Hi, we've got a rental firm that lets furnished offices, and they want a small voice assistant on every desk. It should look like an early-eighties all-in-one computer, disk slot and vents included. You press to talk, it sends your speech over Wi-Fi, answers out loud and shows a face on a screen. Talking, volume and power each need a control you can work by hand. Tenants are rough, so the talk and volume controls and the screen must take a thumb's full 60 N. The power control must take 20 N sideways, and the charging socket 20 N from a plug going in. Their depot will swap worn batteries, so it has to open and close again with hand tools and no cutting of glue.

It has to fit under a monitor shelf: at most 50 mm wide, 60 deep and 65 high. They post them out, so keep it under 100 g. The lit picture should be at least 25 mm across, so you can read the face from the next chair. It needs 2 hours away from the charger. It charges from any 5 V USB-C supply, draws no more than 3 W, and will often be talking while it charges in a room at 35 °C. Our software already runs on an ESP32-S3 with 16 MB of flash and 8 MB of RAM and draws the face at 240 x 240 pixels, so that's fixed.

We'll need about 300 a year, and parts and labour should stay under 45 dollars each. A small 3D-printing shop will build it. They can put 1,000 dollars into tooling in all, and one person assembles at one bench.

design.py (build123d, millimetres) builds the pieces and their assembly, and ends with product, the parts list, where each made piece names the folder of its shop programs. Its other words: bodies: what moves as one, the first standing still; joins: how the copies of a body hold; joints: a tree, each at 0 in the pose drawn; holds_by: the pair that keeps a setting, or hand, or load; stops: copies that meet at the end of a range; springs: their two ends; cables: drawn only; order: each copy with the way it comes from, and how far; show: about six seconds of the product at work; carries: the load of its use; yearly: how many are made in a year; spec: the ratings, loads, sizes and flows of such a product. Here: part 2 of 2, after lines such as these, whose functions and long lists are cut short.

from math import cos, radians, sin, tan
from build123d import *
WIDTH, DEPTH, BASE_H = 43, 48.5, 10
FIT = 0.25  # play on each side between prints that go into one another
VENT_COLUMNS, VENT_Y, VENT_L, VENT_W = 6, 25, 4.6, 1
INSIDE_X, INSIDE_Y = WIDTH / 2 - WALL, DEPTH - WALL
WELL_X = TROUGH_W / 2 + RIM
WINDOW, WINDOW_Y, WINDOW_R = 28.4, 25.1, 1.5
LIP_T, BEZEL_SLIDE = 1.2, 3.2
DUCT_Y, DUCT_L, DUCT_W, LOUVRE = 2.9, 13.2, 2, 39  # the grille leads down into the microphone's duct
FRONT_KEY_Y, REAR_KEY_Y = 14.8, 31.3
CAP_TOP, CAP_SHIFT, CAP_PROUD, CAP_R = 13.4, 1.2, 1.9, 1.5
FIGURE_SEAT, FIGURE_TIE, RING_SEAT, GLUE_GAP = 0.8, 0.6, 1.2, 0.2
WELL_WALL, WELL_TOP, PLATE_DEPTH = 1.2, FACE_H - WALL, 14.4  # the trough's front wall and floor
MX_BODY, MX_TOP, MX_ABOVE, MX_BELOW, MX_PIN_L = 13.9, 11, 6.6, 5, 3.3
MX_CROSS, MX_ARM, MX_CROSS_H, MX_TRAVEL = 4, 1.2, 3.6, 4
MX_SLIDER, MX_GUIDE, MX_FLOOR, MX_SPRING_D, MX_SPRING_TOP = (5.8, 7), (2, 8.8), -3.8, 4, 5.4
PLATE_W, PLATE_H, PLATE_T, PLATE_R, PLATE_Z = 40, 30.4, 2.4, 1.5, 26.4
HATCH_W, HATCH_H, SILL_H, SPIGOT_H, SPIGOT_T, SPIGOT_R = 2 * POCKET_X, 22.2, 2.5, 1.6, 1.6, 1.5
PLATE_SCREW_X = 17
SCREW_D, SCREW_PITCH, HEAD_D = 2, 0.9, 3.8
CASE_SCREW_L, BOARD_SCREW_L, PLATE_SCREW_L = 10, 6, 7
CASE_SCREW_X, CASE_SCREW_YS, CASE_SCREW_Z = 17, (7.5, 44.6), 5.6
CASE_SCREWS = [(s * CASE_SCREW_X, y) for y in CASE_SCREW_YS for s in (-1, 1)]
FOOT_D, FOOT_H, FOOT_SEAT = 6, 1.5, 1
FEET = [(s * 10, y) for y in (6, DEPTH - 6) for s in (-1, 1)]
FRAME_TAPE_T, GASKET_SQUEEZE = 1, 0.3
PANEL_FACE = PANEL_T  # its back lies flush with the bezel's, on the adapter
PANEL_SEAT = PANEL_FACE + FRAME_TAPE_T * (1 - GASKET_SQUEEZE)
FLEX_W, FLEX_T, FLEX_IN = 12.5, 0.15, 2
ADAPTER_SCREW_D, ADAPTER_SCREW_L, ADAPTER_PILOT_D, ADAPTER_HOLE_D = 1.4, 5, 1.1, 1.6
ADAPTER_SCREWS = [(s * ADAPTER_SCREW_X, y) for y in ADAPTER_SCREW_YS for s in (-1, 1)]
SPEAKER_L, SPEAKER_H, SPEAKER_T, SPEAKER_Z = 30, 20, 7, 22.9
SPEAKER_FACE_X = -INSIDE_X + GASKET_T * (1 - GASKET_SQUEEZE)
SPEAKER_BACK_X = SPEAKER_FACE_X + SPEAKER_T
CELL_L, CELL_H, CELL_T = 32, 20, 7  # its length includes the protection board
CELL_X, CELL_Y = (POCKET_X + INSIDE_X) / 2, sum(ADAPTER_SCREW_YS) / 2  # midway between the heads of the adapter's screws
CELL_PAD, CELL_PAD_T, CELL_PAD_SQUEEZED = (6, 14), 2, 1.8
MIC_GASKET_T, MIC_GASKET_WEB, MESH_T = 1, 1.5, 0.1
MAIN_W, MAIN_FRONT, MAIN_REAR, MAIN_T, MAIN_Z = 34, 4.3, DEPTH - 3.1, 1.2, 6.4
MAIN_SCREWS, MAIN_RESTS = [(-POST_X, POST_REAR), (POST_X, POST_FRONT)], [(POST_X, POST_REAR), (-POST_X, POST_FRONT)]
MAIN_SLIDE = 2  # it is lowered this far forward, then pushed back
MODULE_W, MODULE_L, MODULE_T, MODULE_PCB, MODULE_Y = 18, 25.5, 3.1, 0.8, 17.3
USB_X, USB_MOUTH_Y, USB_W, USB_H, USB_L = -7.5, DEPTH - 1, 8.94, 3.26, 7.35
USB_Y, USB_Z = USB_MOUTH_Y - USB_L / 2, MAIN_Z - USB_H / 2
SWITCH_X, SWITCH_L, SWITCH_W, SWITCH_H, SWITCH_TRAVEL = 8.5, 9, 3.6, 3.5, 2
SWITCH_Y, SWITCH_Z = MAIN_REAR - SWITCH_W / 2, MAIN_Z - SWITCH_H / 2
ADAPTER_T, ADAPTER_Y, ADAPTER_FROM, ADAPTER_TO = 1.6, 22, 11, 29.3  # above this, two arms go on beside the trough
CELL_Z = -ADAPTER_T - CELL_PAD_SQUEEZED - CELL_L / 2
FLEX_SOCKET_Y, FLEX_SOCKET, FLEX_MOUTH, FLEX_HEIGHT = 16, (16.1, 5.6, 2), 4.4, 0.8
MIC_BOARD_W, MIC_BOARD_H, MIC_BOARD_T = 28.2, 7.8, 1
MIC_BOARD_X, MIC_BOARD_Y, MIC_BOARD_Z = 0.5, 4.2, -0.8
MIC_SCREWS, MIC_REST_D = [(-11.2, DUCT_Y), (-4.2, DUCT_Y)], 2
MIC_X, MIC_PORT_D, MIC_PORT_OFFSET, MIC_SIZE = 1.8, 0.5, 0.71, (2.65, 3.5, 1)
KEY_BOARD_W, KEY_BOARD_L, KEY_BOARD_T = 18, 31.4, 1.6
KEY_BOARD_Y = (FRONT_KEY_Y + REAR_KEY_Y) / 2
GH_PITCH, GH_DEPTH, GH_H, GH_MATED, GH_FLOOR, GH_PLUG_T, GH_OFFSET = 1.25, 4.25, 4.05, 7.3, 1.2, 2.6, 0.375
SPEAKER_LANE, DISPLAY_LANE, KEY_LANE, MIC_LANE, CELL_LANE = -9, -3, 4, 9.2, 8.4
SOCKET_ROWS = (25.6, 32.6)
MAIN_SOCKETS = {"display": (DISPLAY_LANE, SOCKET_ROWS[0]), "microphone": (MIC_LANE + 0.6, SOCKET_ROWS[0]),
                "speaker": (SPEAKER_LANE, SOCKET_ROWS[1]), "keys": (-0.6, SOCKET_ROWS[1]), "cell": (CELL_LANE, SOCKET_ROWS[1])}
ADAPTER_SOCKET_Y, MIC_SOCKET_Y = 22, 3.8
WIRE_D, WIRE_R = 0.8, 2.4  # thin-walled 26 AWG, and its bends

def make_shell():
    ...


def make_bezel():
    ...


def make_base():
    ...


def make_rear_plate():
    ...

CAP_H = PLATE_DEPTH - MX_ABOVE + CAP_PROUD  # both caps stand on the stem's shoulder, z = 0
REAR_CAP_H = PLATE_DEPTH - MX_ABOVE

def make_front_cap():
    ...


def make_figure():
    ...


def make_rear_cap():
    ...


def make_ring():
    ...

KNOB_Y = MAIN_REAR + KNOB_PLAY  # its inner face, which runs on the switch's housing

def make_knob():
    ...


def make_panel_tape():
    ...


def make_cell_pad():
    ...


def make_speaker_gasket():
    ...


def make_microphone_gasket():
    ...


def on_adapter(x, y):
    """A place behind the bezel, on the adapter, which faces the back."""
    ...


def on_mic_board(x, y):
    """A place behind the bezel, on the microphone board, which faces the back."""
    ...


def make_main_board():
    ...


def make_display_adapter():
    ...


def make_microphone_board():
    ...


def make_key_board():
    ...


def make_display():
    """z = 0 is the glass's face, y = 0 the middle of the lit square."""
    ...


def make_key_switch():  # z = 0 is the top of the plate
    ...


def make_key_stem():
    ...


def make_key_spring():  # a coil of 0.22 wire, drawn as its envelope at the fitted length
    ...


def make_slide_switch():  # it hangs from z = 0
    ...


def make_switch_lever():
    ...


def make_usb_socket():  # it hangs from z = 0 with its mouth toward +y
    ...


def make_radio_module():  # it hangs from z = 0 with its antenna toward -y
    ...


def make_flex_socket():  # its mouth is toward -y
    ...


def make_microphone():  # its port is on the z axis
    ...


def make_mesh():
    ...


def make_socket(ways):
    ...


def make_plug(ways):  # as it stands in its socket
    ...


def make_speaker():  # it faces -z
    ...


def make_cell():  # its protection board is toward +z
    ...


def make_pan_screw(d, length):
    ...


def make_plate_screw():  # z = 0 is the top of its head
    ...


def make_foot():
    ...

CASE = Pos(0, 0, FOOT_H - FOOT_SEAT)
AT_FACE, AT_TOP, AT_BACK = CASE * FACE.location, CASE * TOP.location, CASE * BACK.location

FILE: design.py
AT_KEYS = [AT_TOP * Pos(0, y, -PLATE_DEPTH) for y in (FRONT_KEY_Y, REAR_KEY_Y)]
AT_KEY_BOARD = AT_TOP * Pos(0, KEY_BOARD_Y, -PLATE_DEPTH - MX_BELOW - KEY_BOARD_T)
AT_ADAPTER = AT_FACE * Pos(0, ADAPTER_Y) * Rot(0, 180, 0)
AT_MIC_BOARD = AT_FACE * Pos(MIC_BOARD_X, MIC_BOARD_Y, MIC_BOARD_Z) * Rot(0, 180, 0)
AT_CELL = AT_FACE * Pos(CELL_X, CELL_Y, CELL_Z)
AT_MAIN = CASE * Pos(0, 0, MAIN_Z)
AT_LEVER = CASE * Pos(SWITCH_X - SWITCH_TRAVEL / 2, SWITCH_Y, SWITCH_Z)
AT_MAIN_SOCKET = {name: AT_MAIN * Pos(x, y, MAIN_T) for name, (x, y) in MAIN_SOCKETS.items()}
AT_ADAPTER_SOCKET = AT_ADAPTER * Pos(*on_adapter(DISPLAY_LANE, ADAPTER_SOCKET_Y), ADAPTER_T) * Rot(0, 0, 180)
AT_MIC_SOCKET = AT_MIC_BOARD * Pos(*on_mic_board(MIC_LANE, MIC_SOCKET_Y), MIC_BOARD_T) * Rot(0, 0, 180)
AT_KEY_SOCKET = AT_KEY_BOARD * Pos(KEY_LANE, 0) * Rot(180, 0, 0)
SIDEWAYS = Plane.YZ.location

if __name__ == "__main__":
    switch, stem, spring, foot = make_key_switch(), make_key_stem(), make_key_spring(), make_foot()
    case_screw, board_screw, plate_screw = make_pan_screw(SCREW_D, CASE_SCREW_L), make_pan_screw(SCREW_D, BOARD_SCREW_L), make_plate_screw()
    adapter_screw, cell_pad = make_pan_screw(ADAPTER_SCREW_D, ADAPTER_SCREW_L), make_cell_pad()
    socket, plug = ({ways: make(ways) for ways in (2, 3, 4, 5, 8)} for make in (make_socket, make_plug))
    at_8 = [AT_MAIN_SOCKET["display"], AT_ADAPTER_SOCKET]
    at_5 = [AT_MAIN_SOCKET["microphone"], AT_MIC_SOCKET]
    at_4 = [AT_MAIN_SOCKET["keys"], AT_KEY_SOCKET]
    assembly = Compound(children=[
        CASE * make_base(),  # Base-1
        AT_FACE * make_shell(),  # Shell-1
        AT_FACE * make_bezel(),  # Bezel-1
        AT_BACK * Pos(0, PLATE_Z) * make_rear_plate(),  # Rear plate-1
        AT_KEYS[0] * Pos(0, 0, MX_ABOVE) * make_front_cap(),  # Front keycap-1
        AT_KEYS[0] * Pos(0, CAP_SHIFT, MX_ABOVE + CAP_H - FIGURE_SEAT) * make_figure(),  # Key figure-1
        AT_KEYS[1] * Pos(0, 0, MX_ABOVE) * make_rear_cap(),  # Rear keycap-1
        AT_KEYS[1] * Pos(0, 0, MX_ABOVE + REAR_CAP_H - RING_SEAT) * make_ring(),  # Key ring-1
        *[at * switch for at in AT_KEYS],  # Key switch
        *[at * stem for at in AT_KEYS],  # Key stem
        *[at * Pos(0, 0, MX_FLOOR) * spring for at in AT_KEYS],  # Key spring
        AT_KEY_BOARD * make_key_board(),  # Key board-1
        AT_FACE * Pos(0, WINDOW_Y, PANEL_SEAT - FRAME_TAPE_T) * make_panel_tape(),  # Panel tape-1
        AT_FACE * Pos(0, WINDOW_Y, PANEL_FACE) * make_display(),  # Display-1
        AT_ADAPTER * make_display_adapter(),  # Display adapter-1
        AT_ADAPTER * Pos(*on_adapter(0, FLEX_SOCKET_Y), ADAPTER_T) * make_flex_socket(),  # Flex socket-1
        AT_FACE * Pos(MIC_X, DUCT_Y, -MESH_T) * make_mesh(),  # Acoustic mesh-1
        AT_FACE * Pos(MIC_X, DUCT_Y, -MESH_T - MIC_GASKET_T) * make_microphone_gasket(),  # Microphone gasket-1
        AT_MIC_BOARD * make_microphone_board(),  # Microphone board-1
        AT_MIC_BOARD * Pos(*on_mic_board(MIC_X, DUCT_Y), MIC_BOARD_T) * make_microphone(),  # Microphone-1
        CASE * Pos(SPEAKER_FACE_X, VENT_Y, SPEAKER_Z) * SIDEWAYS * make_speaker(),  # Speaker-1
        CASE * Pos(-INSIDE_X, VENT_Y, SPEAKER_Z) * SIDEWAYS * make_speaker_gasket(),  # Speaker gasket-1
        AT_CELL * make_cell(),  # Cell-1
        *[AT_CELL * Pos(0, 0, z) * cell_pad for z in (CELL_L / 2, -CELL_L / 2 - CELL_PAD_T)],  # Cell pad
        AT_MAIN * make_main_board(),  # Main board-1
        AT_MAIN * Pos(0, MODULE_Y) * make_radio_module(),  # Radio module-1
        AT_MAIN * Pos(USB_X, USB_Y) * make_usb_socket(),  # USB socket-1
        AT_MAIN * Pos(SWITCH_X, SWITCH_Y) * make_slide_switch(),  # Power switch-1
        AT_LEVER * make_switch_lever(),  # Power switch lever-1
        AT_LEVER * Pos(0, KNOB_Y - SWITCH_Y) * Rot(-90, 0, 0) * make_knob(),  # Power knob-1
        *[at * socket[8] for at in at_8],  # Socket 8 way
        *[at * socket[5] for at in at_5],  # Socket 5 way
        *[at * socket[4] for at in at_4],  # Socket 4 way
        AT_MAIN_SOCKET["cell"] * socket[3],  # Socket 3 way-1
        AT_MAIN_SOCKET["speaker"] * socket[2],  # Socket 2 way-1
        *[at * plug[8] for at in at_8],  # Plug 8 way
        *[at * plug[5] for at in at_5],  # Plug 5 way
        *[at * plug[4] for at in at_4],  # Plug 4 way
        AT_MAIN_SOCKET["cell"] * plug[3],  # Plug 3 way-1
        AT_MAIN_SOCKET["speaker"] * plug[2],  # Plug 2 way-1
        *[CASE * Pos(x, y, CASE_SCREW_Z) * Rot(180, 0, 0) * case_screw for x, y in CASE_SCREWS],  # Case screw
        *[AT_MAIN * Pos(x, y, MAIN_T) * board_screw for x, y in MAIN_SCREWS],  # Board screw
        *[AT_MIC_BOARD * Pos(*on_mic_board(*p), MIC_BOARD_T) * board_screw for p in MIC_SCREWS],  # Board screw
        *[AT_ADAPTER * Pos(*on_adapter(*p), ADAPTER_T) * adapter_screw for p in ADAPTER_SCREWS],  # Adapter screw
        *[AT_BACK * Pos(x, PLATE_Z, PLATE_T) * plate_screw for x in (-PLATE_SCREW_X, PLATE_SCREW_X)],  # Plate screw
        *[CASE * Pos(x, y, FOOT_SEAT) * foot for x, y in FEET],  # Foot
    ])


# Leads
def wire(*corners):
    """A wire's way from corner to corner, with each corner bent at WIRE_R."""
    points = [Vector(c) for c in corners]
    ways = [(b - a).normalized() for a, b in zip(points, points[1:])]
    stations = [(points[0], ways[0])]
    for corner, before, after in zip(points[1:], ways, ways[1:]):
        setback = WIRE_R * tan(radians(before.get_angle(after)) / 2)
        stations += [(corner - before * setback, before), (corner + after * setback, after)]
    stations.append((points[-1], ways[-1]))
    kept = [s for s, following in zip(stations, stations[1:]) if (following[0] - s[0]).length > 0.3] + stations[-1:]
    return [["case", list(point), list(way)] for point, way in kept]


def terminal(socket_at, across, out=0):
    """A point on a plug's wire, across from its middle in the product's x, and out from its top."""
    return (socket_at * Pos(0, 0, GH_MATED + out)).position + Vector(across, 0, 0)


def lead(colours, way):
    """One wire of each colour, side by side at the plugs' pitch."""
    return [{"d": WIRE_D, "finish": f"{colour} plastic", "through": wire(*way((k - (len(colours) - 1) / 2) * GH_PITCH))} for k, colour in enumerate(colours)]


# Each lead is just long enough for its plug to hang out over the sill while the case is closed; plugged in, it lies in one loop, away from the walls
LOOP_LOW, LOOP_HIGH, LOOP_DIP = WIRE_R + 0.4, 12, -3.4  # over the main board's plugs
LOOP_FRONT, LOOP_MIDDLE, LOOP_REAR = 11.5, SOCKET_ROWS[0] - 2 * WIRE_R, 40
MIC_LOOP_X, CELL_LEAD_X = 4.9, WELL_X - 0.9
LEAD_EXIT = 2.5  # the cell's lead leaves this far from its front end, and the speaker's from its rear end


def over(socket, across, out=0):
    return terminal(AT_MAIN_SOCKET[socket], across, out)


def display_way(across):
    low, dip = over("display", across, LOOP_LOW), over("display", across, LOOP_DIP)
    return [terminal(AT_ADAPTER_SOCKET, across), terminal(AT_ADAPTER_SOCKET, across, LOOP_LOW + WIRE_D), (dip.X, LOOP_FRONT, dip.Z),
            (dip.X, LOOP_MIDDLE, dip.Z), (low.X, LOOP_MIDDLE, low.Z), low, over("display", across)]


def key_way(across):
    low = over("keys", across, LOOP_LOW)
    return [terminal(AT_KEY_SOCKET, across), terminal(AT_KEY_SOCKET, across, LOOP_LOW + WIRE_D / 2), (low.X, LOOP_REAR, low.Z + 2 * WIRE_R + WIRE_D),
            (low.X, LOOP_REAR, low.Z), low, over("keys", across)]


def microphone_way(across):
    bend, low, high = terminal(AT_MIC_SOCKET, across, LOOP_LOW), over("microphone", across, LOOP_LOW), over("microphone", across, LOOP_HIGH)
    return [terminal(AT_MIC_SOCKET, across), bend, (MIC_LOOP_X + across, bend.Y, high.Z), (MIC_LOOP_X + across, LOOP_MIDDLE, high.Z),
            (low.X, LOOP_MIDDLE, low.Z), low, over("microphone", across)]


def cell_way(across):
    tab = (AT_CELL * Pos(-CELL_T / 2, across - CELL_H / 4, CELL_L / 2 - LEAD_EXIT)).position
    low, rear = over("cell", across, LOOP_LOW), LOOP_REAR + across
    return [tab, (CELL_LEAD_X, tab.Y, tab.Z), (CELL_LEAD_X, rear, tab.Z - WIRE_R), (low.X, rear, low.Z), low, over("cell", across)]


def speaker_way(across):
    pad = (CASE * Pos(SPEAKER_BACK_X, VENT_Y + SPEAKER_L / 2 - LEAD_EXIT, SPEAKER_Z + SPEAKER_H / 4 + 2 * across)).position
    low = over("speaker", across, LOOP_LOW)
    return [pad, (low.X + WIRE_D, pad.Y, pad.Z), (low.X, SOCKET_ROWS[0], pad.Z), (low.X, SOCKET_ROWS[0], low.Z), low, over("speaker", across)]


def along(at, x=0, y=0, z=1):
    """A direction of a placed frame, in the product."""
    return list((at * Pos(x, y, z)).position - at.position)


GREY, CHARCOAL = "#c3c6d0 plastic", "#3e3e44 plastic"
KEY_UP, FORWARD, BACKWARD = along(AT_TOP), along(AT_FACE), along(AT_FACE, z=-1)
UP, DOWN, REAR = [0, 0, 1], [0, 0, -1], [0, 1, 0]
KEY_SWITCH = "Cherry MX key switch, plate mount, 4 mm stroke, 0.45 N, 12 V 10 mA"
SLIDE_SWITCH = "C&K JS102011SAQN slide switch with detent, 6 V 0.3 A"
SOCKETS_ON = {"Main board-1": ["Socket 8 way-1", "Socket 5 way-1", "Socket 2 way-1", "Socket 4 way-1", "Socket 3 way-1"],
              "Display adapter-1": ["Socket 8 way-2"], "Microphone board-1": ["Socket 5 way-2"], "Key board-1": ["Socket 4 way-2"]}
MAIN_PLUGS = [name.replace("Socket", "Plug") for name in SOCKETS_ON["Main board-1"]]  # the front row first, the cell last
PLUG_LIFT = BASE_H + SILL_H + 2 * FIT - MAIN_Z - MAIN_T - GH_FLOOR

product = {
    "name": "Retro computer desk voice robot",
    "yearly": 300,
    "pieces": {
        "Base": {"folder": "base", "material": "PETG", "finish": CHARCOAL},
        "Shell": {"folder": "shell", "material": "PLA", "finish": GREY},
        "Bezel": {"folder": "bezel", "material": "PLA", "finish": GREY},
        "Rear plate": {"folder": "rear_plate", "material": "PLA", "finish": CHARCOAL},
        "Front keycap": {"folder": "front_keycap", "material": "PLA", "finish": CHARCOAL},
        "Rear keycap": {"folder": "rear_keycap", "material": "PLA", "finish": CHARCOAL},
        "Key figure": {"folder": "key_figure", "material": "PLA", "finish": GREY},
        "Key ring": {"folder": "key_ring", "material": "PLA", "finish": GREY},
        "Power knob": {"folder": "power_knob", "material": "PETG", "finish": CHARCOAL},
        "Main board": {"folder": "main_board", "material": "FR4", "finish": "green plastic"},
        "Display adapter": {"folder": "display_adapter", "material": "FR4", "finish": "green plastic"},
        "Microphone board": {"folder": "microphone_board", "material": "FR4", "finish": "green plastic"},
        "Key board": {"folder": "key_board", "material": "FR4", "finish": "green plastic"},
        "Panel tape": {"folder": "panel_tape", "material": "foam", "finish": "black foam"},
        "Cell pad": {"folder": "cell_pad", "material": "foam", "finish": "black foam"},
        "Speaker gasket": {"folder": "speaker_gasket", "material": "foam", "finish": "black foam"},
        "Microphone gasket": {"folder": "microphone_gasket", "material": "foam", "finish": "black foam"},
        "Display": {"bought": "1.54-inch IPS LCD panel 240 x 240 with 24-way flex, 3.3 V 0.17 W", "material": "glass", "finish": "#050507 plastic", "grams": 5},
        "Key switch": {"bought": KEY_SWITCH, "material": "PA6", "finish": "black plastic", "grams": 1.3},
        "Key stem": {"bought": KEY_SWITCH, "material": "acetal (POM)", "finish": "red plastic", "grams": 0.3},
        "Key spring": {"bought": KEY_SWITCH, "material": "stainless steel 304", "finish": "stainless steel", "grams": 0.05},
        "Power switch": {"bought": SLIDE_SWITCH, "finish": "zinc steel", "grams": 0.25},
        "Power switch lever": {"bought": SLIDE_SWITCH, "material": "PA6", "finish": "black plastic", "grams": 0.03},
        "Radio module": {"bought": "ESP32-S3-WROOM-1-N16R8 Wi-Fi module, 3.3 V 0.4 W", "finish": "nickel", "grams": 3},
        "USB socket": {"bought": "GCT USB4105 USB-C receptacle, 5 V 3 A", "finish": "stainless steel", "grams": 0.7},
        "Flex socket": {"bought": "Hirose FH12-24S-0.5SH flex connector", "finish": "#d8cdb0 plastic", "grams": 0.3},
        "Microphone": {"bought": "ICS-43434 I2S MEMS microphone, 3.3 V 0.5 mA", "finish": "brass", "grams": 0.03},
        "Acoustic mesh": {"bought": "self-adhesive polyester acoustic mesh, 0.1 mm", "material": "fabric", "finish": "black fabric", "grams": 0.01},
        "Speaker": {"bought": "boxed speaker 2030, 8 ohm 1 W", "material": "ABS", "finish": "black plastic", "grams": 5},
        "Cell": {"bought": "lithium polymer cell 702030, 3.7 V 400 mAh, with protection board and 10 k NTC thermistor", "finish": "aluminium", "grams": 9},
        **{f"Socket {n} way": {"bought": f"JST BM0{n}B-GHS-TBT socket connector, 1 A", "finish": "#ece6d4 plastic", "grams": 0.06 + 0.03 * n} for n in (2, 3, 4, 5, 8)},
        **{f"Plug {n} way": {"bought": f"JST GHR-0{n}V-S keyed plug connector, 1 A", "finish": "white plastic", "grams": 0.02 + 0.02 * n} for n in (2, 3, 4, 5, 8)},
        "Case screw": {"bought": f"TAPPING {SCREW_D}x{CASE_SCREW_L}"},
        "Board screw": {"bought": f"TAPPING {SCREW_D}x{BOARD_SCREW_L}"},
        "Adapter screw": {"bought": f"TAPPING {ADAPTER_SCREW_D}x{ADAPTER_SCREW_L}"},
        "Plate screw": {"bought": f"countersunk thread-forming screw {SCREW_D} x {PLATE_SCREW_L}", "material": "cold-heading steel C10C", "finish": "blackened steel",
                        "threads": [{"male": True, "d": SCREW_D, "pitch": -SCREW_PITCH, "from": [0, 0, (SCREW_D - HEAD_D) / 2], "to": [0, 0, -PLATE_SCREW_L]}]},
        "Foot": {"bought": f"FOOT {FOOT_D}x{FOOT_H}"},
    },
    "bodies": {
        "case": ["Base-1"],
        "front key": ["Key stem-1", "Front keycap-1", "Key figure-1"],
        "rear key": ["Key stem-2", "Rear keycap-1", "Key ring-1"],
        "slider": ["Power switch lever-1", "Power knob-1"],
    },
    "joins": [
        # Only the figure and the ring are glued; tape, pads, gaskets, mesh and feet hold by their own adhesive
        ["Key figure-1", "Front keycap-1", "glue"], ["Key ring-1", "Rear keycap-1", "glue"],
        ["Front keycap-1", "Key stem-1", "press"], ["Rear keycap-1", "Key stem-2", "press"],
        *[[f"Key switch-{k}", "Shell-1", "snap"] for k in (1, 2)],
        *[[f"Key switch-{k}", "Key board-1", "solder"] for k in (1, 2)],
        ["Panel tape-1", "Bezel-1", "glue"], ["Display-1", "Panel tape-1", "glue"],
        ["Bezel-1", "Shell-1", "snap"], ["Speaker-1", "Shell-1", "snap"],
        ["Flex socket-1", "Display adapter-1", "solder"], ["Microphone-1", "Microphone board-1", "solder"],
        ["Acoustic mesh-1", "Bezel-1", "glue"], ["Microphone gasket-1", "Acoustic mesh-1", "glue"],
        ["Speaker gasket-1", "Speaker-1", "glue"],
        *[[f"Cell pad-{k}", "Cell-1", "glue"] for k in (1, 2)],
        *[[part, "Main board-1", "solder"] for part in ("Radio module-1", "USB socket-1", "Power switch-1")],
        *[[name, board, "solder"] for board, names in SOCKETS_ON.items() for name in names],
        *[[name.replace("Socket", "Plug"), name, "press"] for names in SOCKETS_ON.values() for name in names],
        *[[f"Foot-{k}", "Base-1", "glue"] for k in (1, 2, 3, 4)],
    ],
    "joints": [
        {"name": "talk key", "type": "slide", "on": "case", "moves": "front key", "at": list(AT_KEYS[0].position), "axis": along(AT_TOP, z=-1), "range": [0, MX_TRAVEL]},
        {"name": "volume key", "type": "slide", "on": "case", "moves": "rear key", "at": list(AT_KEYS[1].position), "axis": along(AT_TOP, z=-1), "range": [0, MX_TRAVEL]},
        {"name": "power", "type": "slide", "on": "case", "moves": "slider", "at": list(AT_LEVER.position), "axis": [1, 0, 0], "range": [0, SWITCH_TRAVEL],
         "holds_by": ["Power switch-1", "Power switch lever-1"]},
    ],
    "stops": [
        *[{"joint": joint, "at": end, "between": [f"Key stem-{k}", f"Key switch-{k}"]} for k, joint in ((1, "talk key"), (2, "volume key")) for end in (0, MX_TRAVEL)],
        *[{"joint": "power", "at": end, "between": ["Power switch lever-1", "Power switch-1"]} for end in (0, SWITCH_TRAVEL)],
    ],
    "springs": [{"copy": f"Key spring-{k}", "from": ["case", list((at * Pos(0, 0, MX_FLOOR)).position)], "to": [body, list((at * Pos(0, 0, MX_SPRING_TOP)).position)]}
                for k, body, at in zip((1, 2), ("front key", "rear key"), AT_KEYS)],
    # Rails: VBUS, 5 V 1 A from the USB-C socket through a 1.1 A resettable fuse; VBAT, 3.7 V 0.8 A from the cell, charged at 0.2 A;
    # Display: +3V3, 45 mA for the backlight and 7 for the panel; SPI and dimming from the radio module, by the 8-way lead, the adapter and the flex.
    # Microphone: +3V3, 0.5 mA, I2S to the radio module, by the 5-way lead.
    # Keys: two inputs and two grounds, by the 4-way lead; the talk key has a pull-up resistor, the volume key the module's own.
    # Cell: plus, thermistor and minus to the charger, by the 3-way lead.
    # Speaker: 0.45 A peak from the class-D amplifier on VSYS, by the 2-way lead.
    "cables": [
        *lead(["black", "red", "yellow", "green", "blue", "white", "orange", "purple"], display_way),
        *lead(["black", "red", "yellow", "green", "blue"], microphone_way),
        *lead(["black", "black", "yellow", "green"], key_way),
        *lead(["red", "white", "black"], cell_way),
        *lead(["red", "black"], speaker_way),
    ],
    # Each lead is crimped to its plugs beforehand; the main board's plugs wait outside the rear opening until the case is screwed shut
    "order": [
        {"group": "keys", "steps": [
            {"put": ["Key board-1"]},
            {"put": ["Socket 4 way-2"], "from": along(AT_TOP, z=-1), "travel": 10},
            {"put": ["Plug 4 way-2"], "from": along(AT_TOP, z=-1), "travel": 10}]},
        {"group": "speaker", "steps": [{"put": ["Speaker-1"]}, {"put": ["Speaker gasket-1"], "from": [-1, 0, 0], "travel": 10}]},
        {"group": "cell", "steps": [{"put": ["Cell-1"]}, {"put": ["Cell pad-1"], "from": FORWARD, "travel": 10}, {"put": ["Cell pad-2"], "from": BACKWARD, "travel": 10}]},
        {"group": "adapter", "steps": [
            {"put": ["Display adapter-1"]},
            {"put": ["Flex socket-1", "Socket 8 way-2"], "from": BACKWARD, "travel": 10},
            {"put": ["Plug 8 way-2"], "from": BACKWARD, "travel": 10}]},
        {"group": "microphone", "steps": [
            {"put": ["Microphone board-1"]},
            {"put": ["Microphone-1", "Socket 5 way-2"], "from": BACKWARD, "travel": 10},
            {"put": ["Plug 5 way-2"], "from": BACKWARD, "travel": 10}]},
        # Panel and adapter are joined by the flex while both are loose; no adhesive lies between them
        {"group": "screen", "steps": [{"put": ["Display-1"]}, {"put": ["@adapter"], "path": [along(AT_FACE, y=FLEX_IN + 1, z=0), along(AT_FACE, z=-15)]}]},
        {"group": "front", "steps": [
            {"put": ["Bezel-1"]},
            {"put": ["Panel tape-1", "Acoustic mesh-1"], "from": BACKWARD, "travel": 10},
            {"put": ["@screen"], "from": BACKWARD, "travel": 15},
            {"put": [f"Adapter screw-{k}" for k in (1, 2, 3, 4)], "from": BACKWARD, "travel": 15},
            {"put": ["Microphone gasket-1"], "from": BACKWARD, "travel": 10},
            {"put": ["@microphone"], "from": BACKWARD, "travel": 15},
            {"put": ["Board screw-3", "Board screw-4"], "from": BACKWARD, "travel": 15}]},
        {"group": "top", "steps": [
            {"put": ["Shell-1"]},
            {"put": ["@speaker"], "path": [[11, 0, 0], [0, 0, -30]]},
            *[{"put": [f"Key switch-{k}", f"Key stem-{k}", f"Key spring-{k}"], "from": KEY_UP, "travel": 30} for k in (1, 2)],
            {"put": ["@keys"], "from": along(AT_TOP, z=-1), "travel": 40},
            {"put": ["@cell"], "from": FORWARD, "travel": 42},
            {"put": ["@front"], "path": [along(AT_FACE, y=-BEZEL_SLIDE, z=0), along(AT_FACE, z=20)]}]},
        {"group": "main board", "steps": [
            {"put": ["Main board-1"]},
            {"put": ["Radio module-1", "USB socket-1"], "from": DOWN, "travel": 10},
            {"put": ["Power switch-1", "Power switch lever-1"], "from": DOWN, "travel": 10},
            {"put": SOCKETS_ON["Main board-1"], "from": UP, "travel": 10}]},
        {"put": ["Base-1"]},
        {"put": ["Power knob-1"], "path": [[0, -7, 0], [0, 0, 15]]},
        {"put": ["@main board"], "path": [[0, -MAIN_SLIDE, 0], [0, 0, 15]]},
        {"put": ["Board screw-1", "Board screw-2"], "from": UP, "travel": 15},
        {"put": ["@top"], "from": UP, "travel": 25},
        {"put": [f"Case screw-{k}" for k in (1, 2, 3, 4)], "from": DOWN, "travel": 20},
        *[{"put": [plug], "path": [[0, 0, PLUG_LIFT], [aside, 30, 0]]} for plug, aside in zip(MAIN_PLUGS, (0, -5, 2, 0, -2))],
        {"put": ["Rear plate-1"], "from": REAR, "travel": 10},
        {"put": ["Plate screw-1", "Plate screw-2"], "from": REAR, "travel": 12},
        {"put": [f"Foot-{k}" for k in (1, 2, 3, 4)], "from": DOWN, "travel": 5},
        {"put": ["Front keycap-1", "Rear keycap-1"], "from": KEY_UP, "travel": 15},
        {"put": ["Key figure-1", "Key ring-1"], "from": KEY_UP, "travel": 8},
    ],
    "show": [
        {"move": {"power": SWITCH_TRAVEL}, "seconds": 0.7}, {"light": True, "seconds": 0.7},
        {"move": {"talk key": MX_TRAVEL}, "seconds": 0.5}, {"light": True, "seconds": 1.2}, {"move": {"talk key": 0}, "seconds": 0.5},
        *[{"move": {"volume key": end}, "seconds": 0.5} for end in (MX_TRAVEL, 0, MX_TRAVEL, 0)],
    ],
    "carries": [{"on": [cap], "newtons": 10, "way": along(AT_TOP, z=-1)} for cap in ("Front keycap-1", "Rear keycap-1")],
    "spec": {"grams": 74, "size": [43, 54, 57], "volts": 5, "watts": 3, "run_hours": 2, "loads": [
        *[{"on": cap, "newtons": 60, "way": along(AT_TOP, z=-1)} for cap in ("Front keycap-1", "Rear keycap-1")],  # a thumb's full force
        {"on": "USB socket-1", "newtons": 20, "way": [0, -1, 0]},  # the most that a Type-C plug may take to go in
        {"on": "Power knob-1", "newtons": 20, "way": [1, 0, 0]},
        {"on": "Display-1", "newtons": 60, "way": BACKWARD}]},
}
